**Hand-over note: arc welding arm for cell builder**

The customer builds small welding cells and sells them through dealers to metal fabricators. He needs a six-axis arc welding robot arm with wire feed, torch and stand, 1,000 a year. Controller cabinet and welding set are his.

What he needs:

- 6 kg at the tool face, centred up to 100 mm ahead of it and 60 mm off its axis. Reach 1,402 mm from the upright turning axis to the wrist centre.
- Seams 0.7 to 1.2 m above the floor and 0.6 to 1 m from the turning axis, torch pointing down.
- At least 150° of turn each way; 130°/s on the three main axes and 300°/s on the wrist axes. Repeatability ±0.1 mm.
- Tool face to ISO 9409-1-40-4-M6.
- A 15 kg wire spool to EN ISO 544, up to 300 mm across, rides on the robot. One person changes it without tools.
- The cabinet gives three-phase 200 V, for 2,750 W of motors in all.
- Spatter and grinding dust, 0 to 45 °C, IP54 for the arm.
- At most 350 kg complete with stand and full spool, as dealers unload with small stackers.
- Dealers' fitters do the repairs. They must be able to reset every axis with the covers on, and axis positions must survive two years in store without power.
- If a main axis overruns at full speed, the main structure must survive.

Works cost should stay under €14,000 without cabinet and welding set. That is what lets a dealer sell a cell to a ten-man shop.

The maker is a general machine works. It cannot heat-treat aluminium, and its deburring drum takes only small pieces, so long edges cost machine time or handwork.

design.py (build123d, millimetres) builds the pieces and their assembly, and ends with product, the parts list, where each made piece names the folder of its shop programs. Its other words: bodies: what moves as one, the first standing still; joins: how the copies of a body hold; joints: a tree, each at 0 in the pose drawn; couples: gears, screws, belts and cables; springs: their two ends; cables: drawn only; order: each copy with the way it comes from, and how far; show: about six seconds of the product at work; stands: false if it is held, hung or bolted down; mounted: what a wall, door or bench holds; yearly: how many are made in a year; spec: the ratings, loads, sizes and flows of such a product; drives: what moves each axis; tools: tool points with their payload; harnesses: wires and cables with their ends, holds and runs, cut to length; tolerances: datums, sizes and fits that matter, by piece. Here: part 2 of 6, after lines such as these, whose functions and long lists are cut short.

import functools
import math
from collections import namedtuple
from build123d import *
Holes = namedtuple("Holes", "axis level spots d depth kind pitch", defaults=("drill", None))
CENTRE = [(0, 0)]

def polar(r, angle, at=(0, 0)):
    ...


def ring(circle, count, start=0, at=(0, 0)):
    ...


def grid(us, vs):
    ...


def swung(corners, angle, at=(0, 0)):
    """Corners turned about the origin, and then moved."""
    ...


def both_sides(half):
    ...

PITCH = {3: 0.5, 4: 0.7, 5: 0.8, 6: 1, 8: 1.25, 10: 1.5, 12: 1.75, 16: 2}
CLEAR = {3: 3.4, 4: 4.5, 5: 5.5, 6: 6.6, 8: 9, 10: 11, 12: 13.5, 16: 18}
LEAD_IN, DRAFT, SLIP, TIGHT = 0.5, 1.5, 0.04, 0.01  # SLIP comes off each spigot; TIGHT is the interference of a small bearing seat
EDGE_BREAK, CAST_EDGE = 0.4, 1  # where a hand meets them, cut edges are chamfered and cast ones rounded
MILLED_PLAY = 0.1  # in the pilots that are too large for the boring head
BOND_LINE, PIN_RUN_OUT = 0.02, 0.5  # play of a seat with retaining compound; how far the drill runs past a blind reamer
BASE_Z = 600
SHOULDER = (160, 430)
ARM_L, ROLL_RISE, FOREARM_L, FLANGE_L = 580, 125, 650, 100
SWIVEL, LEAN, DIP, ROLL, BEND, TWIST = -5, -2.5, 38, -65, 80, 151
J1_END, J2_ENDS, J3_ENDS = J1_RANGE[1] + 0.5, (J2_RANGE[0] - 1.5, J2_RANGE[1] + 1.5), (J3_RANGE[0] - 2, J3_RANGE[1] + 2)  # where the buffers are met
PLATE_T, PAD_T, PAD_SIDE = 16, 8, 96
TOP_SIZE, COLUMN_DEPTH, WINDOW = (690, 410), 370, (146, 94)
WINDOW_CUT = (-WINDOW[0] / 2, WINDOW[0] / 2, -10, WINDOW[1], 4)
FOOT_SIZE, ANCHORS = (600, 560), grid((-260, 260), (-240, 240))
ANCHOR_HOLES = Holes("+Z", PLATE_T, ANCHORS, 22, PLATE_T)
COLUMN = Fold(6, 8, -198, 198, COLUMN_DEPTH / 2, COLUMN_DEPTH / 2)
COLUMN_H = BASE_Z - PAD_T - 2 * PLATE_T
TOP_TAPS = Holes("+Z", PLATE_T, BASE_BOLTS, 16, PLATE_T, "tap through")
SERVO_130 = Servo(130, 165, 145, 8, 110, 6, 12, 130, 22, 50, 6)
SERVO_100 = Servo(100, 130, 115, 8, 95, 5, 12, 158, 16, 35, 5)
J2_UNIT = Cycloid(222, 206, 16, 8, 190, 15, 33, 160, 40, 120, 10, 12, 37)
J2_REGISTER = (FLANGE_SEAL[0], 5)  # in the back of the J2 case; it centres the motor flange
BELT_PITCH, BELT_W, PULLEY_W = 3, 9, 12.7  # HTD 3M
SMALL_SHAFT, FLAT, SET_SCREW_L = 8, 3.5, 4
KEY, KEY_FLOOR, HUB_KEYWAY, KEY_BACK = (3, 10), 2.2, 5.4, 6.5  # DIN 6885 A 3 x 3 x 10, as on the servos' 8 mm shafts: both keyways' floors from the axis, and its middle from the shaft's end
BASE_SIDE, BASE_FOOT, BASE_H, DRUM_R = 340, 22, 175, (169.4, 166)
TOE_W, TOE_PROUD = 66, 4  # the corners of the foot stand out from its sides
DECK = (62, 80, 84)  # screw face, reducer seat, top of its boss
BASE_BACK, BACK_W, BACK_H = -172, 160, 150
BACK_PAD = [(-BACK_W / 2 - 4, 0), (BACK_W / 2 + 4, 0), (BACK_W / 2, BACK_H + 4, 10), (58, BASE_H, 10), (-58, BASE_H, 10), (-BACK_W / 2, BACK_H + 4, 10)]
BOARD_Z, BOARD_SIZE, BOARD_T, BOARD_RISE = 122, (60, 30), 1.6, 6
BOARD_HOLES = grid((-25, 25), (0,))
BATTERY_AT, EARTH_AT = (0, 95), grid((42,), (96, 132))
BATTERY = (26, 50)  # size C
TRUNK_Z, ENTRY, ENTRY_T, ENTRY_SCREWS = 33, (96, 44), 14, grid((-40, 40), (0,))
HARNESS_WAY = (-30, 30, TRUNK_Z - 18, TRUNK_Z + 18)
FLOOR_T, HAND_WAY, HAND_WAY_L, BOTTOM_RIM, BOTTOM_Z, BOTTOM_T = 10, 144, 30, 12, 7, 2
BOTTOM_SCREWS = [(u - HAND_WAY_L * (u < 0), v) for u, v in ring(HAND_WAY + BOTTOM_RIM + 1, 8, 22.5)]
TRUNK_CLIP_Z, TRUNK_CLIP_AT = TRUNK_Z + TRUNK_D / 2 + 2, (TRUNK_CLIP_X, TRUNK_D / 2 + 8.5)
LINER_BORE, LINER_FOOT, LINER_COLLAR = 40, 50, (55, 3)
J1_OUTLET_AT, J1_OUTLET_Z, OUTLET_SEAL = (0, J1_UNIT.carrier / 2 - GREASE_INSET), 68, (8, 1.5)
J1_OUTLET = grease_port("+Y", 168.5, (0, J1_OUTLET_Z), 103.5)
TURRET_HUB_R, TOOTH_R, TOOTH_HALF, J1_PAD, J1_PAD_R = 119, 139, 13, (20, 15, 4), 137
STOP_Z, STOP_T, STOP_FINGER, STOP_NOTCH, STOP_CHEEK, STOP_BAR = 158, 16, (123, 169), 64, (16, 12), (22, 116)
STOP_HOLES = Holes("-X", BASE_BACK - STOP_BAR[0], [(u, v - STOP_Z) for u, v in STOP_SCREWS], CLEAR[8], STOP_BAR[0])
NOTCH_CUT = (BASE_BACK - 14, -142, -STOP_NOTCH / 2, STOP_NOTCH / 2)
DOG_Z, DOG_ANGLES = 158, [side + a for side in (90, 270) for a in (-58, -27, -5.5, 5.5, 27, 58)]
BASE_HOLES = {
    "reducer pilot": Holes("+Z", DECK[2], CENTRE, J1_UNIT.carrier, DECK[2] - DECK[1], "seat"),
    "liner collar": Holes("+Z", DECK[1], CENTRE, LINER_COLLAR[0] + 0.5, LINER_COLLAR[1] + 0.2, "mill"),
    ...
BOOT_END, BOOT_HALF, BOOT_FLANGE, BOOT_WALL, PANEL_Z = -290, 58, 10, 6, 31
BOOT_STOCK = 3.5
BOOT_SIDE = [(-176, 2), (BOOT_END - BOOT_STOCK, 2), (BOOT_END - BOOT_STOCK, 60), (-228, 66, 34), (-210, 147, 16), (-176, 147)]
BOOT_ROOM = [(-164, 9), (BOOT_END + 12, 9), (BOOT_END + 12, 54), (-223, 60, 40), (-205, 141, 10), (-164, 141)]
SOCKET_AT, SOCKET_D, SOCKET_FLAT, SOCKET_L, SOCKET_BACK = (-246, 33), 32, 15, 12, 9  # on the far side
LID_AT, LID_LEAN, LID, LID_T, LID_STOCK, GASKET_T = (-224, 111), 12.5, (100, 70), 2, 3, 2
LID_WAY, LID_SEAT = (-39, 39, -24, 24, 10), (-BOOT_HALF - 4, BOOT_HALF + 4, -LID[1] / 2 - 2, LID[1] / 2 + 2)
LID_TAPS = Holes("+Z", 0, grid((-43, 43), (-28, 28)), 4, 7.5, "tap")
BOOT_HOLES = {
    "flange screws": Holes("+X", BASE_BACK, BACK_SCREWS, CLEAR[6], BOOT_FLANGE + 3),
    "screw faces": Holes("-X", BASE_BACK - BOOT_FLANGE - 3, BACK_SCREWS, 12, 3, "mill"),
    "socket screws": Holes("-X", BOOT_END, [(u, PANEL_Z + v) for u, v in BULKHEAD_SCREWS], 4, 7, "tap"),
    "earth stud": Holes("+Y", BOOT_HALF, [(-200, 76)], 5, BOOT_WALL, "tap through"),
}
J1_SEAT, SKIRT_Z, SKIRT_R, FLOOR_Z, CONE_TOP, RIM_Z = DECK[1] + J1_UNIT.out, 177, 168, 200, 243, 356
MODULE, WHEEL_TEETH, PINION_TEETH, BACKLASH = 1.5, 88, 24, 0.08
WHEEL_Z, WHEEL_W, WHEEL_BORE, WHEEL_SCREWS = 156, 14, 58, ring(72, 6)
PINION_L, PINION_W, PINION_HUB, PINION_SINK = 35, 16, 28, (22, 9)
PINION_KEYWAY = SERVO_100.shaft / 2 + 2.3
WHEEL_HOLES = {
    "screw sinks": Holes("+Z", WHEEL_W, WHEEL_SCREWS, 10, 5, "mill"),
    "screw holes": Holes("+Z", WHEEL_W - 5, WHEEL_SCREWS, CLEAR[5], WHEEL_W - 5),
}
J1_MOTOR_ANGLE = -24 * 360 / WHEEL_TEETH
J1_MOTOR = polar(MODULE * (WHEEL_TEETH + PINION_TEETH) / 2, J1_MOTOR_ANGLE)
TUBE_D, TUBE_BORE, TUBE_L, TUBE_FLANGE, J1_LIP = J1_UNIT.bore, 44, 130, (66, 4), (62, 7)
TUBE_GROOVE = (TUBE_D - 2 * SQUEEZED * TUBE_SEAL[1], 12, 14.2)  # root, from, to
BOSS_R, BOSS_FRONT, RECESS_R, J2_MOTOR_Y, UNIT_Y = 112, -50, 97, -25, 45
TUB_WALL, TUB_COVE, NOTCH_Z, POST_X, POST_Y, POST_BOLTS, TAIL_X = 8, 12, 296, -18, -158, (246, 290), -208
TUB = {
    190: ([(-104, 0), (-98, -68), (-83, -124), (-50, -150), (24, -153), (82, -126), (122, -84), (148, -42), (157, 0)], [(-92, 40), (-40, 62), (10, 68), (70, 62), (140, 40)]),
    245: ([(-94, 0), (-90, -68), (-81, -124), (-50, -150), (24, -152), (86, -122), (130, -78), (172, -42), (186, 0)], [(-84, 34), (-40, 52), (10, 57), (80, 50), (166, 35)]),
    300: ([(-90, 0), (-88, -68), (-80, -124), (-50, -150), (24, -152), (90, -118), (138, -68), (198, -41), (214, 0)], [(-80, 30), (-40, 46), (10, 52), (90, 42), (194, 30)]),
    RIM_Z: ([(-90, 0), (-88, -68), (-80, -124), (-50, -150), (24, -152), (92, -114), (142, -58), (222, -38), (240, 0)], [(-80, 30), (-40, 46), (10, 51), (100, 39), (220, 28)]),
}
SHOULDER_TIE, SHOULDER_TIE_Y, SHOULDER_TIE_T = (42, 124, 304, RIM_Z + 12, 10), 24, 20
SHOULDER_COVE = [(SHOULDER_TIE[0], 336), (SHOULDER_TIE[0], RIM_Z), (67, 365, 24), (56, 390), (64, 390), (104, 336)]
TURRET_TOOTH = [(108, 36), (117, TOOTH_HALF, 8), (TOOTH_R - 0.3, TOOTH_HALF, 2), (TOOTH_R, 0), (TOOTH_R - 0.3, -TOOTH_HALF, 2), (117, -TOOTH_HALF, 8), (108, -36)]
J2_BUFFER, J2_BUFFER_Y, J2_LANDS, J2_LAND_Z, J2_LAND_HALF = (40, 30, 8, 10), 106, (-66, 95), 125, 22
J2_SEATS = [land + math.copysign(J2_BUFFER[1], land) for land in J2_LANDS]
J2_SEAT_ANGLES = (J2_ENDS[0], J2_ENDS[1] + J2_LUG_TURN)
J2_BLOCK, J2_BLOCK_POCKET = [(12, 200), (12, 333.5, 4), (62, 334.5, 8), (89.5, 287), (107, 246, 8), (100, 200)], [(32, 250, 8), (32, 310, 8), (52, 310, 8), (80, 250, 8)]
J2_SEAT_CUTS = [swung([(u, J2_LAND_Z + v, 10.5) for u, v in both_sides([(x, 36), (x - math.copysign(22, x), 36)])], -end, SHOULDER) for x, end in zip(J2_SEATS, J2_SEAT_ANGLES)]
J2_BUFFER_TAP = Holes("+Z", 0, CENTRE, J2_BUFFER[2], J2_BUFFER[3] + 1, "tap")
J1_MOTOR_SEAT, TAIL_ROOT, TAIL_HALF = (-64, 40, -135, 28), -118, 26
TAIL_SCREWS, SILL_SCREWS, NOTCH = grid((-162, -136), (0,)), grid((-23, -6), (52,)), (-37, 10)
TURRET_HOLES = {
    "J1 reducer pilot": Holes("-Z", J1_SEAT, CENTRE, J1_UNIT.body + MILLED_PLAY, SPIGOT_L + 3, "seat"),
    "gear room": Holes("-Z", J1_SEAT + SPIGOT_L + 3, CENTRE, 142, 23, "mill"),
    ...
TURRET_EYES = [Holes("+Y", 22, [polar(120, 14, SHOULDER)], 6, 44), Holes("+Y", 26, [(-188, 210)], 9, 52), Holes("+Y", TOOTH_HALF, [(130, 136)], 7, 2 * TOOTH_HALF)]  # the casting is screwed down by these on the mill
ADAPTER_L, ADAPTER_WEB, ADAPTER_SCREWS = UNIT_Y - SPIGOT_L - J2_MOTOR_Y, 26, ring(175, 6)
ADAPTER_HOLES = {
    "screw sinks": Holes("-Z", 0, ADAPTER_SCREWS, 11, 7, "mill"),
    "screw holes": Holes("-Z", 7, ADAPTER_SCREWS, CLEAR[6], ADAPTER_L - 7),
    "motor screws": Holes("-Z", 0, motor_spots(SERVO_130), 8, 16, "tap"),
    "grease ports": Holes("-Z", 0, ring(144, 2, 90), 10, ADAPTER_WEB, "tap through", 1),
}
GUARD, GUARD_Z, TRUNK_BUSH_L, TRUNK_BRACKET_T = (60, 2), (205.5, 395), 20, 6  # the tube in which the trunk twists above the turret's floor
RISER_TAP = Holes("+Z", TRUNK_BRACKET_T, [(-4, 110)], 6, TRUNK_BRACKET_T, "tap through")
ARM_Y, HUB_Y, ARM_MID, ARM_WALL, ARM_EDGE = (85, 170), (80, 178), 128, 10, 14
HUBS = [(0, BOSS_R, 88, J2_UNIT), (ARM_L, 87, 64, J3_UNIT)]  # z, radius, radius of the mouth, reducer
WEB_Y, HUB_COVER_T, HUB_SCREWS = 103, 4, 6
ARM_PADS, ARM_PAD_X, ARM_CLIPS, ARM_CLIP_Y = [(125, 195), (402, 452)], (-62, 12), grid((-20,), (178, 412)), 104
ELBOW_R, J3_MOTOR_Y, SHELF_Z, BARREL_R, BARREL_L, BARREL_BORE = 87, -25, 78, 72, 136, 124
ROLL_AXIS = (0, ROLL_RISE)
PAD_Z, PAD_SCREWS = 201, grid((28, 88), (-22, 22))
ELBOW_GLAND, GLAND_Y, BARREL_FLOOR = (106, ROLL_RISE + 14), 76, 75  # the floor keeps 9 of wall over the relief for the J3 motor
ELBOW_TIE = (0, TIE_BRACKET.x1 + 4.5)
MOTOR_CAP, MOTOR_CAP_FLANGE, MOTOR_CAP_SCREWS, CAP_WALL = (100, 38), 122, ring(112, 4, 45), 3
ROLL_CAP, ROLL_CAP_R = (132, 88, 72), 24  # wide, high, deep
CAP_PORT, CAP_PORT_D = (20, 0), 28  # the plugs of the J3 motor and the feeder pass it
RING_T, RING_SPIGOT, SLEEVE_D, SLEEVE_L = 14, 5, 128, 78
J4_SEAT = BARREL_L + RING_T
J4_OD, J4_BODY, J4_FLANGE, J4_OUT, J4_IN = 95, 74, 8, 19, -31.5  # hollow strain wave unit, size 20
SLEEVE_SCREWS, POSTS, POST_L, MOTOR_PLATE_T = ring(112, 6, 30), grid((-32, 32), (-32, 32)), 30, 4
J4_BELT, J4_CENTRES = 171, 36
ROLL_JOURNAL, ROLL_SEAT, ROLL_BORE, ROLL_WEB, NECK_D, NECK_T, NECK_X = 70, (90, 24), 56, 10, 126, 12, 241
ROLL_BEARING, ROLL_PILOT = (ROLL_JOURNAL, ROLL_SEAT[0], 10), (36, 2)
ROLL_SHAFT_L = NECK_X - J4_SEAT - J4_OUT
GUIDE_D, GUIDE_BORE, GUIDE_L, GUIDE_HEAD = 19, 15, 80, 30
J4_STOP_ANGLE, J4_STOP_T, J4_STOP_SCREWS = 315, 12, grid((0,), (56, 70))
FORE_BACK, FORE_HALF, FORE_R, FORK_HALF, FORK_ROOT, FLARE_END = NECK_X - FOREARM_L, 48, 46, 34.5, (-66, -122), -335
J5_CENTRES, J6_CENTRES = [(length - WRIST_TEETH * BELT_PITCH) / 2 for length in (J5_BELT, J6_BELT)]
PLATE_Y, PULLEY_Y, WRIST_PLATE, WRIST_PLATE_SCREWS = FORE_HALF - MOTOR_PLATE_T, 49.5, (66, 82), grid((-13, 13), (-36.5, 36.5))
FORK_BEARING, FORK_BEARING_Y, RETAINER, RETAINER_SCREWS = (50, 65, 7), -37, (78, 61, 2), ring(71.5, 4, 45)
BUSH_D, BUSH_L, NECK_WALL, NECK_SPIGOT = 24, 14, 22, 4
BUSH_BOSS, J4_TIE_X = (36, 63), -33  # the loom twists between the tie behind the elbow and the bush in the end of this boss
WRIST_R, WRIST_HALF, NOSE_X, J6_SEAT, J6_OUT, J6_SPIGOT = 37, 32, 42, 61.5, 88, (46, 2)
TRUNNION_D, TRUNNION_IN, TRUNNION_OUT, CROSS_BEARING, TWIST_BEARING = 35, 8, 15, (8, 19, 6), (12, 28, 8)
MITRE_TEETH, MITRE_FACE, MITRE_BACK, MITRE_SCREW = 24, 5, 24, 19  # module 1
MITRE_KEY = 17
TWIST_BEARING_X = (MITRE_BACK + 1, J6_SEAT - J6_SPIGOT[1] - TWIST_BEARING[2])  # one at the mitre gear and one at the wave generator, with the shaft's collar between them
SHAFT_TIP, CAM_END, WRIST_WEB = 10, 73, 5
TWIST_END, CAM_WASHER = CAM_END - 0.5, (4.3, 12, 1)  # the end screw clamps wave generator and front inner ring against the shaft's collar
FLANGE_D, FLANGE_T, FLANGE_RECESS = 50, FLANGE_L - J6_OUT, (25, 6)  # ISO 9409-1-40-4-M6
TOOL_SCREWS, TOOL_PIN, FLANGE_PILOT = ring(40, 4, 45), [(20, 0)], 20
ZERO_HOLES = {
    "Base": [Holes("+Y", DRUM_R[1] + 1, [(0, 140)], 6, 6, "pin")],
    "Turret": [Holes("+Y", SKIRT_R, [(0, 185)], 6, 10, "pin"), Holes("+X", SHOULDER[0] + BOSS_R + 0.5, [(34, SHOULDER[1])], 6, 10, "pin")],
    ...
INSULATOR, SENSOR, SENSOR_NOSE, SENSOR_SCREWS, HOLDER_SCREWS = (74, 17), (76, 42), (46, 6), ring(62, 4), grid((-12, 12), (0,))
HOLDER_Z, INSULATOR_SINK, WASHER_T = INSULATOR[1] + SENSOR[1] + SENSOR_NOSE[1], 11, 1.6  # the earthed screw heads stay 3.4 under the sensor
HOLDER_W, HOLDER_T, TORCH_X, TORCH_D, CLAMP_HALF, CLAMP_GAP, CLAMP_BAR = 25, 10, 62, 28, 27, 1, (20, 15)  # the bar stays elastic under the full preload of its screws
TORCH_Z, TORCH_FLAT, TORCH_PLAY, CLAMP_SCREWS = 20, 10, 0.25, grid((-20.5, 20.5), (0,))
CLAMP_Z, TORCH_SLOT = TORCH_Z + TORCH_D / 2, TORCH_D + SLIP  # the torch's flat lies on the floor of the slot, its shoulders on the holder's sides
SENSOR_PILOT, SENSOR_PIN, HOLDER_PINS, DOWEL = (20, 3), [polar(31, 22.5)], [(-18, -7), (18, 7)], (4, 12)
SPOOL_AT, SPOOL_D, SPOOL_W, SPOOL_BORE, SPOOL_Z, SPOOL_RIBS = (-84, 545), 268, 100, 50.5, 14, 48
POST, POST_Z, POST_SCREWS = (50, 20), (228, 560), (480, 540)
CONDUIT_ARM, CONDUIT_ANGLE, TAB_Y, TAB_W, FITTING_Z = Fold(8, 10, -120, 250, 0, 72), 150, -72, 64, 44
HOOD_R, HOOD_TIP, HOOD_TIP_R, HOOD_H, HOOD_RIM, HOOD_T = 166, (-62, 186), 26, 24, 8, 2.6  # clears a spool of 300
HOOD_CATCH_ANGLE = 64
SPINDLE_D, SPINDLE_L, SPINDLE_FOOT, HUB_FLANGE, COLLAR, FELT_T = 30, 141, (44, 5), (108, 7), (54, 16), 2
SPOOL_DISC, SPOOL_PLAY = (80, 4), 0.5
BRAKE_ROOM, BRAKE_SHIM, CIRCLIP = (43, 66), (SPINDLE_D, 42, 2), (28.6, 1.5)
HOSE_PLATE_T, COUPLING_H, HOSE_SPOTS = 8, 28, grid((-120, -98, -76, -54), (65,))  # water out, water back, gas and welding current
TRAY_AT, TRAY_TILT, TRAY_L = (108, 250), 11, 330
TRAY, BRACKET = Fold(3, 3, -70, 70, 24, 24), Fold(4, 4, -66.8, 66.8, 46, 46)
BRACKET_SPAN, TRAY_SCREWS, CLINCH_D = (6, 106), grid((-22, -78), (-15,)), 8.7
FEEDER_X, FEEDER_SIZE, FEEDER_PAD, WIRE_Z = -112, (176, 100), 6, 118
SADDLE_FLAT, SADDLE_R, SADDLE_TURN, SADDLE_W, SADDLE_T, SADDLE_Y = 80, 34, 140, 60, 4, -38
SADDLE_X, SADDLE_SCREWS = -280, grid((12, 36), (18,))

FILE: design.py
CONDUIT_BORE, CONDUIT_D, GLAND_D, GLAND_H = 23, 28.5, 42, 18  # NW23: the loom of 14 fills 37 % of it

# ---- Turned pieces: outsides and insides as (radius, z), with z rising
def stepped(z, *steps, lead=LEAD_IN):
    """Steps of (diameter, the level at which it ends) from z on, chamfered at both ends; lead is negative in a bore."""
    corners = []
    for d, end in steps:
        corners, z = corners + [(d / 2, z), (d / 2, end)], end
    (r0, z0), (r1, z1) = corners[0], corners[-1]
    return [(r0 - lead, z0), (r0, z0 + abs(lead)), *corners[1:-1], (r1, z1 - abs(lead)), (r1 - lead, z1)]


TUBE_OUTSIDE, TUBE_INSIDE = stepped(0, TUBE_FLANGE, (TUBE_D - SLIP, TUBE_L), lead=1), stepped(0, (TUBE_BORE, TUBE_L), lead=-1)
LINER_ENDS = (DECK[0] - DECK[1] - 2, TUBE_L + 2)  # its collar is shut in between deck and centre tube
LINER_OUTSIDE = stepped(LINER_ENDS[0], (LINER_FOOT - 0.3, -LINER_COLLAR[1]), (LINER_COLLAR[0], 0), (TUBE_BORE - 0.3, LINER_ENDS[1]), lead=0.3)
LINER_INSIDE = [*stepped(LINER_ENDS[0], (LINER_BORE, 0), lead=-3)[:2], *stepped(0, (LINER_BORE, LINER_ENDS[1]), lead=-0.8)[2:]]
ADAPTER_END = ADAPTER_L + J2_REGISTER[1] - 1
ADAPTER_OUTSIDE = stepped(0, (J2_UNIT.body - 0.6, ADAPTER_L), (J2_REGISTER[0] - SLIP / 2, ADAPTER_END))  # clear of the turret's bore
ADAPTER_INSIDE = stepped(0, (SERVO_130.pilot, ADAPTER_WEB), (J2_REGISTER[0] - 6, ADAPTER_END), lead=-1)
RING_OUTSIDE, RING_INSIDE = stepped(-RING_SPIGOT, (BARREL_BORE - MILLED_PLAY, 0), (2 * BARREL_R, RING_T)), stepped(-RING_SPIGOT, (J4_BODY, RING_T), lead=-LEAD_IN)
SLEEVE_OUTSIDE = [(SLEEVE_D / 2 + 4, 0), (SLEEVE_D / 2 + 4, 3), (SLEEVE_D / 2, 12), (SLEEVE_D / 2, SLEEVE_L - 1), (SLEEVE_D / 2 - 1, SLEEVE_L)]
SLEEVE_INSIDE = stepped(0, (J4_OD + SLIP, 48), (84, SLEEVE_L - ROLL_SEAT[1]), (ROLL_SEAT[0] - TIGHT, SLEEVE_L), lead=-1)
# The journal slides through the inner ring of the roll bearing, and is bonded where the reducer holds it.
ROLL_SHAFT_OUTSIDE = [*stepped(-ROLL_PILOT[1], (ROLL_PILOT[0] - SLIP / 2, 0), (ROLL_JOURNAL - 1, 28.5))[:-1], *stepped(29, (ROLL_JOURNAL - BOND_LINE, ROLL_SHAFT_L - NECK_T), (NECK_D, ROLL_SHAFT_L), lead=1)[1:]]
ROLL_SHAFT_INSIDE = stepped(-ROLL_PILOT[1], (GUIDE_HEAD, ROLL_WEB), (ROLL_BORE, ROLL_SHAFT_L), lead=-LEAD_IN)
GUIDE_TOP = ROLL_SHAFT_L - ROLL_WEB - NECK_SPIGOT - 0.5  # the forearm's spigot shuts the guide in
GUIDE_OUTSIDE = [*stepped(3 - GUIDE_L, (GUIDE_D, 0))[:2], (GUIDE_D / 2, -6), *stepped(-6, (GUIDE_HEAD + 0.08, 0), (GUIDE_HEAD + 4, GUIDE_TOP))]
GUIDE_INSIDE = stepped(3 - GUIDE_L, (GUIDE_BORE, GUIDE_TOP), lead=-1)
TRUNNION_OUTSIDE = stepped(-TRUNNION_IN, (TRUNNION_D - SLIP, 0), (FORK_BEARING[0] + TIGHT, 12), (53, TRUNNION_OUT))
TRUNNION_INSIDE = stepped(-TRUNNION_IN, (CROSS_BEARING[1] + BOND_LINE, CROSS_BEARING[2] - TRUNNION_IN), (16, TRUNNION_OUT - CROSS_BEARING[2]), (CROSS_BEARING[1] + BOND_LINE, TRUNNION_OUT), lead=-LEAD_IN)
CROSS_END = PULLEY_Y + PULLEY_W
CROSS_OUTSIDE = stepped(SHAFT_TIP, (SMALL_SHAFT + TIGHT / 2, WRIST_HALF + TRUNNION_OUT), (11, PULLEY_Y), (SMALL_SHAFT, CROSS_END))
CROSS_KEYS = (MITRE_KEY, CROSS_END - KEY_BACK)
TWIST_JOURNAL = TWIST_BEARING[0] + TIGHT
TWIST_OUTSIDE = stepped(SHAFT_TIP, (SMALL_SHAFT, MITRE_BACK), (TWIST_JOURNAL, TWIST_BEARING_X[0] + TWIST_BEARING[2]), (15, TWIST_BEARING_X[1]), (TWIST_JOURNAL, J6_SEAT - 2.5), (SMALL_SHAFT, TWIST_END))
TWIST_FLAT = (J6_SEAT, TWIST_END)
FLANGE_OUTSIDE = stepped(-FLANGE_T - 2, (FLANGE_PILOT - SLIP, -FLANGE_T), (FLANGE_D, 0))
INSULATOR_OUTSIDE = stepped(-4, (FLANGE_RECESS[0] - SLIP / 2, 0), INSULATOR, (SENSOR_PILOT[0] - SLIP / 2, INSULATOR[1] + SENSOR_PILOT[1]))
SPINDLE_OUTSIDE = stepped(0, SPINDLE_FOOT, (SPINDLE_D - 0.1, SPINDLE_L), lead=1)
HUB_OUTSIDE = stepped(-HUB_FLANGE[1], (HUB_FLANGE[0], 0), (SPOOL_BORE - 0.5, SPOOL_W), lead=1)
HUB_INSIDE = stepped(-HUB_FLANGE[1], (SPINDLE_D + 0.1, BRAKE_ROOM[1]), (BRAKE_ROOM[0], SPOOL_W), lead=-1)
COLLAR_OUTSIDE, COLLAR_INSIDE = stepped(0, COLLAR, lead=1), stepped(0, (SPINDLE_D, COLLAR[1]), lead=-LEAD_IN)


# ---- Places
WAYS = {"+X": (1, 0, 0), "-X": (-1, 0, 0), "+Y": (0, 1, 0), "-Y": (0, -1, 0), "+Z": (0, 0, 1), "-Z": (0, 0, -1)}
UP, DOWN = (Align.CENTER, Align.CENTER, Align.MIN), (Align.CENTER, Align.CENTER, Align.MAX)


def point(axis, level, spot=(0, 0)):
    k = "XYZ".index(axis[1])
    return (*spot[:k], level, *spot[k:])


def on(axis, level=0, spot=(0, 0), turn=0):
    """A place whose z looks along the axis."""
    return Plane(point(axis, level, spot), WAYS["+Y" if axis[1] == "X" else "+X"], WAYS[axis]).location * Rot(0, 0, turn)


def over(holes, grip=0, frame=Location()):
    """The places of what goes into these holes through a piece that is grip thick."""
    return [frame * on(holes.axis, holes.level, spot) * Pos(0, 0, grip) for spot in holes.spots]


def spread(frame, spots, level=0):
    return [frame * Pos(u, v, level) for u, v in spots]


def key_seat(z):
    """The floor of a keyway in a small shaft."""
    return on("+X", KEY_FLOOR, (0, z), 90)


def clip_eye(d):
    """Where the bundle lies in a P-clip, which runs along its y."""
    return Pos(d / 2 + 8.5, 0, d / 2 + 2)


AT_BASE = Pos(0, 0, BASE_Z)
AT_TURRET = AT_BASE * Rot(0, 0, SWIVEL)
AT_ARM = AT_TURRET * Pos(SHOULDER[0], 0, SHOULDER[1]) * Rot(0, LEAN, 0)
AT_ELBOW = AT_ARM * Pos(0, 0, ARM_L) * Rot(0, DIP - LEAN, 0)
AT_ROLL = AT_ELBOW * on("+X", 0, ROLL_AXIS)
AT_ROLLED = AT_ROLL * Rot(0, 0, ROLL)
AT_FOREARM = AT_ELBOW * Pos(FOREARM_L, 0, ROLL_RISE) * Rot(ROLL, 0, 0)
AT_WRIST = AT_FOREARM * Rot(0, BEND, 0)
AT_TOOL = AT_WRIST * on("+X", FLANGE_L, turn=TWIST)
AT_TORCH = AT_TOOL * on("-Y", 0, (TORCH_X, HOLDER_Z + TORCH_Z))
AT_J1_UNIT, AT_J2_UNIT, AT_J3_UNIT = AT_TURRET * on("-Z", J1_SEAT), AT_TURRET * on("+Y", UNIT_Y, SHOULDER), AT_ELBOW * on("+Y", UNIT_Y)
AT_J1_MOTOR, AT_J2_MOTOR, AT_J3_MOTOR = AT_TURRET * on("-Z", FLOOR_Z, J1_MOTOR), AT_TURRET * on("+Y", J2_MOTOR_Y, SHOULDER), AT_ELBOW * on("+Y", J3_MOTOR_Y)
AT_J4_PLATE = AT_ROLL * Pos(0, 0, BARREL_L - RING_SPIGOT - POST_L - MOTOR_PLATE_T)
AT_J4_MOTOR = AT_J4_PLATE * Pos(-J4_CENTRES, 0, 0)
AT_J4_PULLEY = AT_ROLL * Pos(0, 0, J4_SEAT + J4_IN - PULLEY_W)
AT_J5_MOTOR, AT_J6_MOTOR = AT_FOREARM * on("+Y", PLATE_Y, (-J5_CENTRES, 0)), AT_FOREARM * on("-Y", -PLATE_Y, (-J6_CENTRES, 0))
AT_CROSS, AT_TWIST = AT_FOREARM * on("-Y"), AT_WRIST * on("+X", turn=180 / MITRE_TEETH - BEND)
AT_PANEL, AT_BOARD = AT_BASE * on("-X", BOOT_END, (0, PANEL_Z)), AT_BASE * on("-X", BASE_BACK - BOARD_RISE, (0, BOARD_Z))
AT_SOCKET, AT_ENTRY = AT_BASE * on("+Y", BOOT_HALF - BOOT_WALL, SOCKET_AT), AT_BASE * on("-X", BASE_BACK, (0, TRUNK_Z))
AT_BOND = over(BOOT_HOLES["earth stud"], 0, AT_BASE)[0] * on("-Z", -BOOT_WALL)
AT_CONDUIT_ARM = AT_TURRET * on("-Y", POST_Y - POST[1], SPOOL_AT, CONDUIT_ANGLE)
AT_SPOOL = AT_TURRET * on("-Y", POST_Y - POST[1] - CONDUIT_ARM.t, SPOOL_AT)
AT_HOOD_CATCH = AT_SPOOL * Rot(0, 0, HOOD_CATCH_ANGLE) * Pos(HOOD_R, 0, HOOD_H)
AT_FITTING = AT_CONDUIT_ARM * on("+X", CONDUIT_ARM.x1, (TAB_Y, FITTING_Z))
ON_ELBOW = Pos(TRAY_AT[0], 0, TRAY_AT[1]) * Rot(0, -TRAY_TILT, 0)
AT_TRAY = AT_ELBOW * ON_ELBOW
AT_FEEDER = AT_TRAY * Pos(FEEDER_X, 0, 0)
AT_SADDLE, AT_BRACKET = AT_TRAY * on("-Z", SADDLE_T, (SADDLE_X, SADDLE_Y), 180), AT_ELBOW * on("+Z", PAD_Z, turn=-90)
AT_J1_ROTOR = AT_J1_MOTOR * Rot(0, 0, 180 / PINION_TEETH - J1_MOTOR_ANGLE)
AT_POST, AT_HOSE_PLATE = AT_TURRET * Pos(POST_X, POST_Y - POST[1] / 2, 0), AT_TURRET * Pos(0, 0, CONE_TOP + 2)
AT_SPOOL_DISC = AT_SPOOL * Pos(0, 0, SPOOL_Z + SPOOL_W + SPOOL_PLAY)
AT_COLLAR, AT_COUPLINGS = AT_SPOOL_DISC * on("+Z", SPOOL_DISC[1], turn=-32), [AT_HOSE_PLATE * on("+Z", HOSE_PLATE_T, spot, -90) for spot in HOSE_SPOTS]
AT_HUB_COVERS = [AT_ARM * on("+Y", HUB_Y[1], (0, hub[0])) for hub in HUBS]
AT_GLANDS = [*[place * Pos(0, 0, HUB_COVER_T) for place in AT_HUB_COVERS], AT_ELBOW * on("+Y", GLAND_Y, ELBOW_GLAND, 90)]
AT_ROLL_CAP = AT_ELBOW * on("-X", 0, ROLL_AXIS)
AT_GROMMET = AT_ROLL_CAP * Pos(*CAP_PORT, ROLL_CAP[2] - CAP_WALL)
AT_ROLL_SHAFT, AT_ROLL_BEARING = AT_ROLLED * Pos(0, 0, J4_SEAT + J4_OUT), AT_ROLL * Pos(0, 0, J4_SEAT + SLEEVE_L - ROLL_SEAT[1])
AT_J4_STOP, AT_J4_DOG = AT_ROLL * Pos(0, 0, J4_SEAT) * Rot(0, 0, J4_STOP_ANGLE), AT_ROLL_SHAFT * Rot(0, 0, J4_STOP_ANGLE - 180)
AT_BUSH, AT_TRUNNION = AT_FOREARM * on("+X", FORE_BACK + BUSH_BOSS[1] - BUSH_L), AT_WRIST * on("-Y", -WRIST_HALF)
AT_CROSS_BEARINGS = [AT_TRUNNION * Pos(0, 0, z) for z in (-TRUNNION_IN, TRUNNION_OUT - CROSS_BEARING[2])]
AT_TWIST_BEARINGS = [AT_TWIST * Pos(0, 0, x) for x in TWIST_BEARING_X]
ON_MOTOR = Pos(0, 0, PULLEY_Y - PLATE_Y)
ON_KEY, ON_GEAR_KEY = [on("+X", KEY_FLOOR + KEY[0] + SET_SCREW_L, (0, z)) for z in (PULLEY_W / 2, MITRE_SCREW)]
AT_SENSOR, AT_CLAMP = AT_TOOL * Pos(0, 0, INSULATOR[1]), AT_TOOL * Pos(TORCH_X, 0, HOLDER_Z + CLAMP_Z)
AT_BATTERY_CLIP, AT_TRUNK_BRACKET = AT_BASE * on("-X", BASE_BACK, BATTERY_AT, 90), AT_TURRET * Pos(0, 0, NOTCH_Z)
AT_BATTERY = AT_BATTERY_CLIP * clip_eye(BATTERY[0]) * on("+Y", -BATTERY[1] / 2)
AT_RISER_CLIP, AT_ARM_CLIPS = over(RISER_TAP, 0, AT_TRUNK_BRACKET)[0] * Rot(0, 0, 180), [AT_ARM * on("+Y", ARM_CLIP_Y, spot) for spot in ARM_CLIPS]
ON_BOOT = Pos(LID_AT[0], 0, LID_AT[1]) * Rot(0, LID_LEAN, 0) * on("-X")
AT_LID, AT_STOP, AT_TRUNK_CLIP = AT_BASE * ON_BOOT, AT_BASE * Pos(0, 0, STOP_Z), AT_BASE * on("-Z", TRUNK_CLIP_Z, TRUNK_CLIP_AT, 90)
AT_J1_PADS = [AT_STOP * Rot(0, 0, side * J1_END) * on(axis, side * (TOOTH_HALF + J1_PAD[2]), (J1_PAD_R, STOP_T / 2)) for side, axis in ((1, "-Y"), (-1, "+Y"))]
ON_BLOCK = [Pos(SHOULDER[0], 0, SHOULDER[1]) * Rot(0, end, 0) * on(axis, x, (J2_BUFFER_Y, J2_LAND_Z)) for axis, x, end in zip(("+X", "-X"), J2_SEATS, J2_SEAT_ANGLES)]
ON_FORK_ROOT = Pos(FORK_ROOT[0] + 4, 0, 0) * Rot(0, 180 - math.degrees(math.atan2(FORE_R + 2, FORK_ROOT[0] - FORK_ROOT[1] + 6)), 0)
AT_ELBOW_TIE = AT_ELBOW * on("-X", 0, (ELBOW_TIE[0], ROLL_RISE + ELBOW_TIE[1]), math.degrees(math.atan2(ELBOW_TIE[1], -ELBOW_TIE[0])))
CHEEK_SPOTS = [((p := (ON_ELBOW * Pos(u, 0, v)).position).X, p.Z - PAD_Z) for u, v in TRAY_SCREWS]
CHEEK_HOLES = [Holes(axis, level, CHEEK_SPOTS, CLINCH_D, BRACKET.t) for axis, level in (("+X", BRACKET.x1), ("-X", BRACKET.x0))]


# ---- Features that many pieces share
def outline(corners):
    """A sketch through corners (u, v) or (u, v, radius)."""
    turning = sum(a[0] * b[1] - a[1] * b[0] for a, b in zip(corners, [*corners[1:], corners[0]]))
    with BuildSketch() as shape:
        Polygon(*[c[:2] for c in corners[:: 1 if turning > 0 else -1]], align=None)
        for u, v, radius in [c for c in corners if len(c) == 3]:
            fillet(shape.vertices().sort_by_distance((u, v, 0))[0], radius)
    return shape.sketch


def box_corners(u0, u1, v0, v1, radius=0):
    return [(u, v, radius)[: 3 if radius else 2] for u, v in ((u0, v0), (u1, v0), (u1, v1), (u0, v1))]


def turn(profile, place=Location(), mode=Mode.ADD):
    """Revolves corners (radius, z) about the z of a place."""
    revolve(place * (Plane.XZ * outline(profile)), Axis.Z.located(place), mode=mode)


def raise_from(axis, level, corners, height, taper=0, mode=Mode.ADD):
    """Extrudes an outline from a level along an axis."""
    flip = -1 if axis in ("-X", "+Y", "-Z") else 1
    extrude(on(axis, level) * outline([(c[0], flip * c[1], *c[2:]) for c in corners]), height, taper=taper, mode=mode)


def cast_pad(axis, level, corners, height, taper):
    """A drafted pad with the edges of its free face rounded."""
    with BuildPart() as pad:
        raise_from(axis, level, corners, height, taper)
        fillet(pad.faces().sort_by(Axis((0, 0, 0), WAYS[axis]))[-1].edges(), CAST_EDGE)
    return pad.part


def faces_at(piece, axis, level):
    """The flat faces at a level along an axis, the largest last."""
    return piece.faces().filter_by(axis).filter_by_position(axis, level - 0.01, level + 0.01).sort_by(SortBy.AREA)


def rims(piece):
    """The outlines of a plate's two sides."""
    return [edge for face in piece.faces().filter_by(Axis.Z) for edge in face.outer_wire().edges()]


def rod(places, d, height, mode=Mode.ADD):
    with Locations(*places):
        Cylinder(d / 2, abs(height), align=UP if height > 0 else DOWN, mode=mode)


def block(x, y, z, mode=Mode.ADD):
    with Locations((x[0], y[0], z[0])):
        Box(x[1] - x[0], y[1] - y[0], z[1] - z[0], align=Align.MIN, mode=mode)


def hexagon(flats, level, height, mode=Mode.ADD):
    raise_from("+Z", level, ring(flats / math.cos(math.pi / 6), 6), height, mode=mode)


def pitch_of(holes):
    return holes.pitch or PITCH[holes.d]


def drill(*groups, frames=(Location(),)):
    for holes in groups:
        mouths = [mouth for frame in frames for mouth in over(holes, 0, frame)]
        if holes.kind != "blind":
            rod(mouths, holes.d, -holes.depth, Mode.SUBTRACT)
        if holes.kind == "tap":  # the tap drill goes three pitches deeper
            rod(mouths, holes.d - pitch_of(holes), -holes.depth - 3 * pitch_of(holes), Mode.SUBTRACT)
        if holes.kind in ("pin", "blind"):
            r, floor = (holes.d / 2 - 0.1, -holes.depth - PIN_RUN_OUT) if holes.kind == "pin" else (holes.d / 2, -holes.depth)
            for mouth in mouths:
                turn([(0, 0), (r, 0), (r, floor), (0, floor - 0.6 * r)], mouth, Mode.SUBTRACT)
        if holes.kind == "seat":
            with Locations(*mouths):
                Cone(holes.d / 2, holes.d / 2 + LEAD_IN, LEAD_IN, align=DOWN, mode=Mode.SUBTRACT)


def fold(sheet, y0, y1):
    """A strip along x with its ends folded up."""
    t, r, x0, x1, leg0, leg1 = sheet
    right = [(x1, 0, r + t), (x1, leg1), (x1 - t, leg1), (x1 - t, t, r)]
    left = [(x0 + t, t, r), (x0 + t, leg0), (x0, leg0), (x0, 0, r + t)] if leg0 else [(x0, t), (x0, 0)]
    raise_from("+Y", y0, right + left, y1 - y0)


def plate(size, t, radius):
    raise_from("+Z", 0, box_corners(-size[0] / 2, size[0] / 2, -size[1] / 2, size[1] / 2, radius), t)


def pierce(spots, d, t):
    drill(Holes("+Z", t, spots, d, t))


def slots(spots, d, travel, t):
    with BuildSketch() as shape:
        with Locations(*spots):
            SlotCenterToCenter(travel, d)
    extrude(shape.sketch, t, mode=Mode.SUBTRACT)


def groove(root, z0, z1):
    turn(box_corners(root / 2, root, z0, z1), mode=Mode.SUBTRACT)


def key_at(place, mode=Mode.ADD):
    with BuildSketch(place) as shape:
        SlotOverall(KEY[1], KEY[0])
    extrude(shape.sketch, KEY[0], mode=mode)


def keyed_bore(length):
    pierce(CENTRE, SMALL_SHAFT + BOND_LINE, length)
    block((0, HUB_KEYWAY), (-KEY[0] / 2, KEY[0] / 2), (0, length), Mode.SUBTRACT)


def hand_way(grow=0):
    with BuildSketch() as shape:
        with Locations((-HAND_WAY_L / 2, 0)):
            SlotCenterToCenter(HAND_WAY_L, HAND_WAY + 2 * grow)
    return shape.sketch


def half_tooth(module, teeth, r, backlash):
    """Half the angle that an involute tooth of 20 degrees takes up at radius r."""
    base = module * teeth / 2 * math.cos(math.radians(20))
    involute = lambda a: math.tan(a) - a
    return (math.pi / 2 - backlash / module) / teeth + involute(math.radians(20)) - involute(math.acos(min(base / r, 1)))


def cut_teeth(teeth, z0, z1):
    radii = [MODULE * (teeth / 2 + h) for h in (-1.25, -0.7, -0.3, 0.15, 0.6, 1.1)]
    flank = [polar(r, 180 / teeth - math.degrees(half_tooth(MODULE, teeth, r, BACKLASH))) for r in radii]
    other = [(u, -v) for u, v in flank]
    with BuildSketch() as gap:
        with BuildLine():
            Spline(*flank)
            Line(flank[-1], other[-1])
            Spline(*other)
            Line(other[0], flank[0])
        make_face()
        Polygon(other[-1], (radii[-1] + 1, 0), flank[-1], align=None)
    extrude([on("+Z", z0, turn=360 * (k + 0.5) / teeth) * gap.face() for k in range(teeth)], z1 - z0, dir=(0, 0, 1), mode=Mode.SUBTRACT)


# ---- Pedestal
def foot_blank():
    with BuildPart() as blank:
        plate(FOOT_SIZE, PLATE_T, 20)
        drill(ANCHOR_HOLES)
    return blank.part


def make_pedestal_foot():
    with BuildPart() as foot:
        add(foot_blank())
        chamfer(rims(foot), EDGE_BREAK)
    return foot.part


def make_column_half():
    with BuildPart() as half:
        fold(COLUMN, 0, COLUMN_H)
        raise_from("+Z", 0, box_corners(*WINDOW_CUT), COLUMN.t, mode=Mode.SUBTRACT)
        window = [e for e in half.edges() if abs((e @ 0.5).X) < WINDOW[0] / 2 + 1 and 1 < (e @ 0.5).Y < WINDOW[1] + 1 and e.bounding_box().size.Z < 1]
        chamfer(window, EDGE_BREAK)  # a hand reaches in here
    return half.part


def top_blank():
    with BuildPart() as blank:
        plate(TOP_SIZE, PLATE_T, 5)
        extrude(hand_way(BOTTOM_RIM + 8), PLATE_T, mode=Mode.SUBTRACT)
    return blank.part


def make_pedestal_top():
    with BuildPart() as top:
        add(top_blank())
        chamfer(top.faces().filter_by(Axis.Z).edges(), EDGE_BREAK)
        drill(TOP_TAPS)
    return top.part


def make_base_pad():
    with BuildPart() as pad:
        plate((PAD_SIDE, PAD_SIDE), PAD_T, 6)
        pierce(CENTRE, CLEAR[16], PAD_T)
    return pad.part


# ---- Base
def base_skin():
    with BuildPart() as skin:
        raise_from("+Z", 0, box_corners(-BASE_SIDE / 2, BASE_SIDE / 2, -BASE_SIDE / 2, BASE_SIDE / 2, 16), BASE_FOOT, 1.1)
        near, far = BASE_SIDE / 2 - TOE_W, BASE_SIDE / 2
        for u, v in grid((-1, 1), (-1, 1)):
            raise_from("+Z", 0, [(u * near, v * near), (u * far, v * near), (u * far, v * (far + TOE_PROUD), 16), (u * near, v * (far + TOE_PROUD), 3)], BASE_FOOT, 1.1)
        fillet(faces_at(skin, Axis.Z, BASE_FOOT).edges(), CAST_EDGE)
        turn([(0, 0), (DRUM_R[0], 0), (DRUM_R[1], BASE_H), (0, BASE_H)])
        raise_from("+X", BASE_BACK, BACK_PAD, 45)
        chamfer(faces_at(skin, Axis.X, BASE_BACK).edges().sort_by(Axis.Z)[1:], CAST_EDGE)
        turn([(0, DECK[2]), (88, DECK[2]), (94, 78), (154, 78, 8), (157, BASE_H), (0, BASE_H)], mode=Mode.SUBTRACT)
    return skin.part


def base_room():
    """The hollow under the deck and the harness's way out of it."""
    with BuildPart() as room:
        turn([(0, FLOOR_T), (157, FLOOR_T, 4), (155, 66, 8), (82, 66), (76, DECK[0]), (0, DECK[0])])
        extrude(hand_way(BOTTOM_RIM + FLOOR_T), BOTTOM_Z + FLOOR_T, mode=Mode.SUBTRACT)
        extrude(hand_way(), 20, both=True)
        raise_from("+Y", J1_OUTLET_AT[1] - 12, box_corners(-11, 11, J1_OUTLET_Z - 11, DECK[1], 10), 110, mode=Mode.SUBTRACT)  # rib round the grease outlet
        turn([(0, TRUNK_CLIP_Z), (8, TRUNK_CLIP_Z), (13, 68), (0, 68)], Pos(*TRUNK_CLIP_AT), Mode.SUBTRACT)
        raise_from("-X", -130, box_corners(*HARNESS_WAY, 10), 60)
    return room.part


def dog_places():
    radius = DRUM_R[0] + (DRUM_R[1] - DRUM_R[0]) * DOG_Z / BASE_H
    return [Rot(0, 0, a) * on("+X", radius + 0.2, (0, DOG_Z)) for a in DOG_ANGLES]


def make_base():
    with BuildPart() as base:
        add(base_skin())
        add(base_room(), mode=Mode.SUBTRACT)
        extrude(hand_way(BOTTOM_RIM + 1), BOTTOM_Z, mode=Mode.SUBTRACT)
        chamfer(faces_at(base, Axis.Z, 0).edges(), EDGE_BREAK)
        raise_from("+Z", STOP_Z, box_corners(*NOTCH_CUT), BASE_H - STOP_Z, mode=Mode.SUBTRACT)
        drill(*BASE_HOLES.values(), *J1_OUTLET, *ZERO_HOLES["Base"])
        rod(dog_places(), 10, -12, Mode.SUBTRACT)  # threads for limit dogs
    return base.part


def make_bottom_cover():
    with BuildPart() as cover:
        extrude(hand_way(BOTTOM_RIM), BOTTOM_T)
        pierce(BOTTOM_SCREWS, CLEAR[4], BOTTOM_T)
    return cover.part


def make_j1_stop():
    """Its two cheeks bear on the flanks of the notch over the whole wall."""
    tip, root = swung([(r, TOOTH_HALF + J1_PAD[2]) for r in STOP_FINGER], J1_END)
    flank, back, half = STOP_NOTCH / 2 - 0.2, BASE_BACK - STOP_BAR[0], STOP_BAR[1] / 2
    front, inner = BASE_BACK + STOP_CHEEK[0], flank - STOP_CHEEK[1]
    with BuildPart() as stop:
        raise_from("+Z", 0, both_sides([(*tip, 2), (*root, 4), (root[0], inner, 4), (front, inner, 4), (front, flank, 1), (BASE_BACK, flank), (BASE_BACK, half), (back, half, 5)]), STOP_T)
        drill(STOP_HOLES)
    return stop.part


def boot_skin():
    """As cast, with stock on both ends and on the lid's seat."""
    with BuildPart() as flange:
        for axis in ("+Y", "-Y"):
            raise_from(axis, 0, box_corners(BASE_BACK - BOOT_FLANGE - 3, BASE_BACK + BOOT_STOCK, 0, BACK_H + 1), BACK_W / 2, 1.1)
        fillet([e for face in flange.faces().filter_by(Axis.Y) for e in face.edges().filter_by(Axis.X)], 10)
    with BuildPart() as skin:
        for axis in ("+Y", "-Y"):
            raise_from(axis, 0, BOOT_SIDE, BOOT_HALF, 1.1)
        fillet([e for face in skin.faces().filter_by(Axis.Y) for e in face.edges() if e.bounding_box().size.X > 1], 8)
        add(flange.part)
        for axis in ("+Y", "-Y"):
            raise_from(axis, 0, swung(box_corners(-LID_STOCK, 18, -LID[1] / 2 - 1, LID[1] / 2 + 1), -LID_LEAN, LID_AT), LID[0] / 2, 1.1)
    return skin.part


def boot_room():
    with BuildPart() as room:
        raise_from("+Y", BOOT_WALL - BOOT_HALF, BOOT_ROOM, 2 * (BOOT_HALF - BOOT_WALL))
        raise_from("-X", BOOT_END + 14, box_corners(-42, 42, PANEL_Z - 18, PANEL_Z + 18, 5), 24)
    return room.part


def socket_hole():
    """Its flat keeps the signal socket from turning with its nut."""
    with BuildSketch() as hole:
        Circle(SOCKET_D / 2 + 0.3)
        add(outline(box_corners(SOCKET_FLAT + 0.2, SOCKET_D, -SOCKET_D, SOCKET_D)), mode=Mode.SUBTRACT)
        fillet(hole.edges().filter_by(GeomType.LINE)[0].vertices(), 6.5)
    return hole.sketch


def make_connector_housing():
    with BuildPart() as housing:
        add(boot_skin())
        add(boot_room(), mode=Mode.SUBTRACT)
        block((BOOT_END, BASE_BACK), (-BACK_W, BACK_W), (-1, BASE_H), Mode.INTERSECT)
        extrude(ON_BOOT * outline(box_corners(*LID_SEAT)), LID_STOCK, mode=Mode.SUBTRACT)
        extrude(ON_BOOT * outline(box_corners(*LID_WAY)), -20, mode=Mode.SUBTRACT)
        drill(LID_TAPS, frames=[ON_BOOT])
        drill(*BOOT_HOLES.values())
        extrude(on("+Y", BOOT_HALF, SOCKET_AT) * socket_hole(), -BOOT_WALL, mode=Mode.SUBTRACT)
    return housing.part


def make_battery_lid():
    with BuildPart() as lid:
        plate(LID, LID_T, 5)
        pierce(LID_TAPS.spots, CLEAR[4], LID_T)
    return lid.part

def make_lid_gasket():
    with BuildPart() as gasket:
        plate(LID, GASKET_T, 5)
        raise_from("+Z", 0, box_corners(*LID_WAY), GASKET_T, mode=Mode.SUBTRACT)
        pierce(LID_TAPS.spots, CLEAR[4], GASKET_T)
    return gasket.part


def make_battery_board():
    with BuildPart() as board:
        plate(BOARD_SIZE, BOARD_T, 0)
        pierce(BOARD_HOLES, 3.2, BOARD_T)
    return board.part


# ---- Turret
def tub_section(row, inset, level):
    near, far = TUB[row]
    loop = [Vector(*p) for p in near + far[::-1]]
    inward = [(loop[(k + 1) % len(loop)] - loop[k - 1]).normalized().rotate(Axis.Z, 90) for k in range(len(loop))]
    loop = [p + way * inset + Vector(0, 0, level) for p, way in zip(loop, inward)]
    halves = [(loop[: len(near)], [(0.05, -1, 0), (0.05, 1, 0)]), ([*loop[len(near) - 1 :], loop[0]], [(-0.05, 1, 0), (-0.05, -1, 0)])]
    return Face(Wire([Edge.make_spline(points, ends, scale=False) for points, ends in halves]))


def tub(inset=0):
    """The tub's outside, or with an inset its inside."""
    with BuildPart() as body:
        loft([tub_section(z, inset, z) for z in TUB])
    return body.part


def rim_break():
    """What the chamfer takes off the tub's outer edge."""
    with BuildPart() as cut:
        block((-200, 300), (-200, 200), (RIM_Z - 2 * CAST_EDGE, RIM_Z + 1))
        loft([tub_section(RIM_Z, CAST_EDGE + rise, RIM_Z + rise) for rise in (-3 * CAST_EDGE, 2)], mode=Mode.SUBTRACT)
    return cut.part


@functools.cache
def stop_block():
    face = J2_BUFFER_Y + J2_LAND_HALF
    with BuildPart() as lug:
        raise_from("+Y", 30, J2_BLOCK, face - 30, 1.1)
        raise_from("-Y", face, J2_BLOCK_POCKET, 56, 3, Mode.SUBTRACT)
        fillet(faces_at(lug, Axis.Y, face).edges(), CAST_EDGE)
    return lug.part


def tooth_root():
    """The turret's hub with its stop tooth, where they meet the skirt."""
    with BuildSketch() as root:
        Circle(TURRET_HUB_R)
        add(outline(box_corners(0, TOOTH_R, -TOOTH_HALF, TOOTH_HALF)))
        fillet(root.edges().filter_by(GeomType.CIRCLE)[0].vertices(), 10.5)
    return root.sketch


def turret_cone():
    with BuildPart() as cone:
        turn([(0, J1_SEAT), (117, J1_SEAT), (TURRET_HUB_R, SKIRT_Z - 8), (TURRET_HUB_R, SKIRT_Z), (SKIRT_R, SKIRT_Z), (SKIRT_R, 200, 20), (138, CONE_TOP - 3, 16), (0, CONE_TOP + 1)])
    return cone.part


def tub_cove(count=36):
    """The blend in which the tub rises from the cone; both its ends run into the stop block."""
    with BuildPart() as both:
        add(turret_cone())
        add(tub())
        crease = Wire((Wire(both.edges(Select.NEW)) - Pos(55, 60, CONE_TOP) * Box(20, 60, 60)).edges())
    walls, sections = (turret_cone().shell(), tub().shell()), []
    for across in [Plane(crease @ (k / count), z_dir=crease % (k / count)) for k in range(count + 1)]:
        corner = across.origin
        normals = [wall.faces().sort_by_distance(corner)[0].normal_at(corner) for wall in walls]
        toes = [wall.closest_points(corner + (other - own * own.dot(other)).normalized() * TUB_COVE)[0] - own * 0.5 for wall, own, other in zip(walls, normals, normals[::-1])]
        a, b, throat, root = [p.project_to_plane(across) for p in (*toes, (toes[0] + toes[1] + corner * 2) / 4, corner - (normals[0] + normals[1]) * 2)]
        sections.append(Face(Wire([Edge.make_spline([a, throat, b]), Edge.make_line(b, root), Edge.make_line(root, a)])))
    with BuildPart() as cove:
        loft(sections)
    return cove.part


@functools.cache
def turret_skin():
    with BuildPart() as skin:
        for body in (turret_cone(), tub(), tub_cove()):
            add(body)
        add(rim_break(), mode=Mode.SUBTRACT)
        turn([(0, BOSS_FRONT), (BOSS_R - 1, BOSS_FRONT, 6), (BOSS_R + 1, 0), (BOSS_R, UNIT_Y), (0, UNIT_Y)], on("+Y", 0, SHOULDER))
        raise_from("+Y", SHOULDER_TIE_Y, SHOULDER_COVE, SHOULDER_TIE_T, DRAFT)
        lug = [polar(100, -14, SHOULDER), (*polar(126, -8, SHOULDER), 6), (*polar(128, 14, SHOULDER), 20), (*polar(126, 34, SHOULDER), 6), polar(100, 46, SHOULDER)]
        tail = box_corners(TAIL_X, TAIL_ROOT, SKIRT_Z + 2, CONE_TOP + 5, 5)
        for axis in ("+Y", "-Y"):
            add(cast_pad(axis, 0, lug, 22, DRAFT))  # takes the zero label of J2
            add(cast_pad(axis, 0, tail, TAIL_HALF, DRAFT))
        add(cast_pad("-Y", -130, box_corners(POST_X - 28, POST_X + 28, 212, 312, 6), -130 - POST_Y, DRAFT))
        raise_from("+Y", 20, box_corners(-38, 38, 226, NOTCH_Z + 4, 6), 42, DRAFT)  # harness sill
        add(stop_block())
        raise_from("+Z", J1_SEAT, TURRET_TOOTH, SKIRT_Z - J1_SEAT)
        extrude(Pos(0, 0, SKIRT_Z) * tooth_root(), -4.7)
    return skin.part


@functools.cache
def turret_room():
    """The well in which the J1 motor stands."""
    with BuildPart() as room:
        add(tub(TUB_WALL))
        loft([tub_section(RIM_Z, TUB_WALL - CAST_EDGE - rise, RIM_Z + rise) for rise in (-2 * CAST_EDGE, 1)])  # breaks the rim's inner edge
        block((-200, 300), (-200, 200), (180, FLOOR_Z - 3), Mode.SUBTRACT)
        turn([(0, FLOOR_Z - 3), (156, FLOOR_Z - 3, 4), (132, CONE_TOP - 13, 8), (0, CONE_TOP - 11)])
        turn([(0, BOSS_FRONT), (BOSS_R - 1.5, BOSS_FRONT, 6), (BOSS_R - 1.5, 70), (0, 70)], on("+Y", 0, SHOULDER), Mode.SUBTRACT)
        block((84, 260), (-24, -10), (180, 380), Mode.SUBTRACT)  # web under the shoulder
        raise_from("+Y", SHOULDER_TIE_Y, box_corners(*SHOULDER_TIE), SHOULDER_TIE_T + TUB_WALL, mode=Mode.SUBTRACT)
        raise_from("+Z", 180, box_corners(-38, 38, 33, 80, 5), NOTCH_Z - 176, mode=Mode.SUBTRACT)
        block((-170, -122), (-16, 16), (222, 240), Mode.SUBTRACT)
        raise_from("+Z", 180, box_corners(*J1_MOTOR_SEAT, 20), FLOOR_Z - 180, mode=Mode.SUBTRACT)  # motor seat
        rod([Pos(0, 0, FLOOR_Z)], 108, -20, Mode.SUBTRACT)  # round the lip seal
        rod([Pos(0, 0, FLOOR_Z)], GUARD[0] + 22, NOTCH_Z - FLOOR_Z + 4)
        raise_from("+Y", 24, box_corners(*NOTCH, NOTCH_Z, RIM_Z + 1), 42)
    return room.part


def shoulder_bore():
    """As cast; its mouth is the recess round the J2 motor."""
    mouth = RECESS_R + 0.5
    with BuildPart() as bore:
        turn([(0, BOSS_FRONT - 22), (RECESS_R, BOSS_FRONT - 22), (mouth + CAST_EDGE, BOSS_FRONT - 4), (0, BOSS_FRONT - 4)], on("+Y", 0, SHOULDER))
        raise_from("-Y", BOSS_FRONT, box_corners(130, 280, 310, 550), 30, DRAFT, Mode.INTERSECT)
        turn([(0, BOSS_FRONT - 4), (mouth + CAST_EDGE, BOSS_FRONT - 4), (mouth + CAST_EDGE, BOSS_FRONT), (mouth, BOSS_FRONT + CAST_EDGE), (RECESS_R, J2_MOTOR_Y), (91, J2_MOTOR_Y), (91, UNIT_Y + 10), (0, UNIT_Y + 10)], on("+Y", 0, SHOULDER))
    return bore.part


def make_turret():
    with BuildPart() as turret:
        add(turret_skin())
        for hollow in (turret_room(), shoulder_bore()):
            add(hollow, mode=Mode.SUBTRACT)
        block((TAIL_X - 1, -116), (-27, 27), (CONE_TOP + 2, CONE_TOP + 6), Mode.SUBTRACT)
        for axis, level in ((Axis.Z, SKIRT_Z), (Axis.Y, UNIT_Y), (Axis.Z, CONE_TOP + 2)):
            chamfer(faces_at(turret, axis, level)[-1].outer_wire().edges(), EDGE_BREAK)
        for cut in J2_SEAT_CUTS:
            raise_from("+Y", J2_BUFFER_Y - J2_LAND_HALF, cut, 3 * J2_LAND_HALF, mode=Mode.SUBTRACT)
        drill(*TURRET_HOLES.values(), *TURRET_EYES, *ZERO_HOLES["Turret"])
        drill(J2_BUFFER_TAP, frames=ON_BLOCK)
    return turret.part


def make_j2_motor_flange():
    with BuildPart() as flange:
        turn(ADAPTER_OUTSIDE + ADAPTER_INSIDE[::-1])
        drill(*ADAPTER_HOLES.values())
    return flange.part


def make_centre_gear():
    with BuildPart() as gear:
        Cylinder(MODULE * (WHEEL_TEETH / 2 + 1), WHEEL_W, align=UP)
        drill(Holes("-Z", 0, CENTRE, WHEEL_BORE, WHEEL_W, "seat"), *WHEEL_HOLES.values())
        cut_teeth(WHEEL_TEETH, 0, WHEEL_W)
    return gear.part


def make_j1_pinion():
    tip, teeth_from = MODULE * (PINION_TEETH / 2 + 1), PINION_L - PINION_W
    with BuildPart() as pinion:
        turn([(0, 0), (PINION_HUB / 2, 0), (PINION_HUB / 2, teeth_from), (tip, teeth_from), (tip, PINION_L), (0, PINION_L)])
        drill(Holes("-Z", 0, CENTRE, SERVO_100.shaft, PINION_L, "seat"), Holes("+Z", PINION_L, CENTRE, *PINION_SINK))
        block((0, PINION_KEYWAY), (-SERVO_100.key / 2, SERVO_100.key / 2), (0, PINION_L), Mode.SUBTRACT)  # DIN 6885 keyway
        cut_teeth(PINION_TEETH, teeth_from, PINION_L)
    return pinion.part


def make_centre_tube():
    with BuildPart() as tube:
        turn(TUBE_OUTSIDE + TUBE_INSIDE[::-1])
        groove(*TUBE_GROOVE)
    return tube.part


def make_trunk_liner():
    with BuildPart() as liner:
        turn(LINER_OUTSIDE + LINER_INSIDE[::-1])
    return liner.part
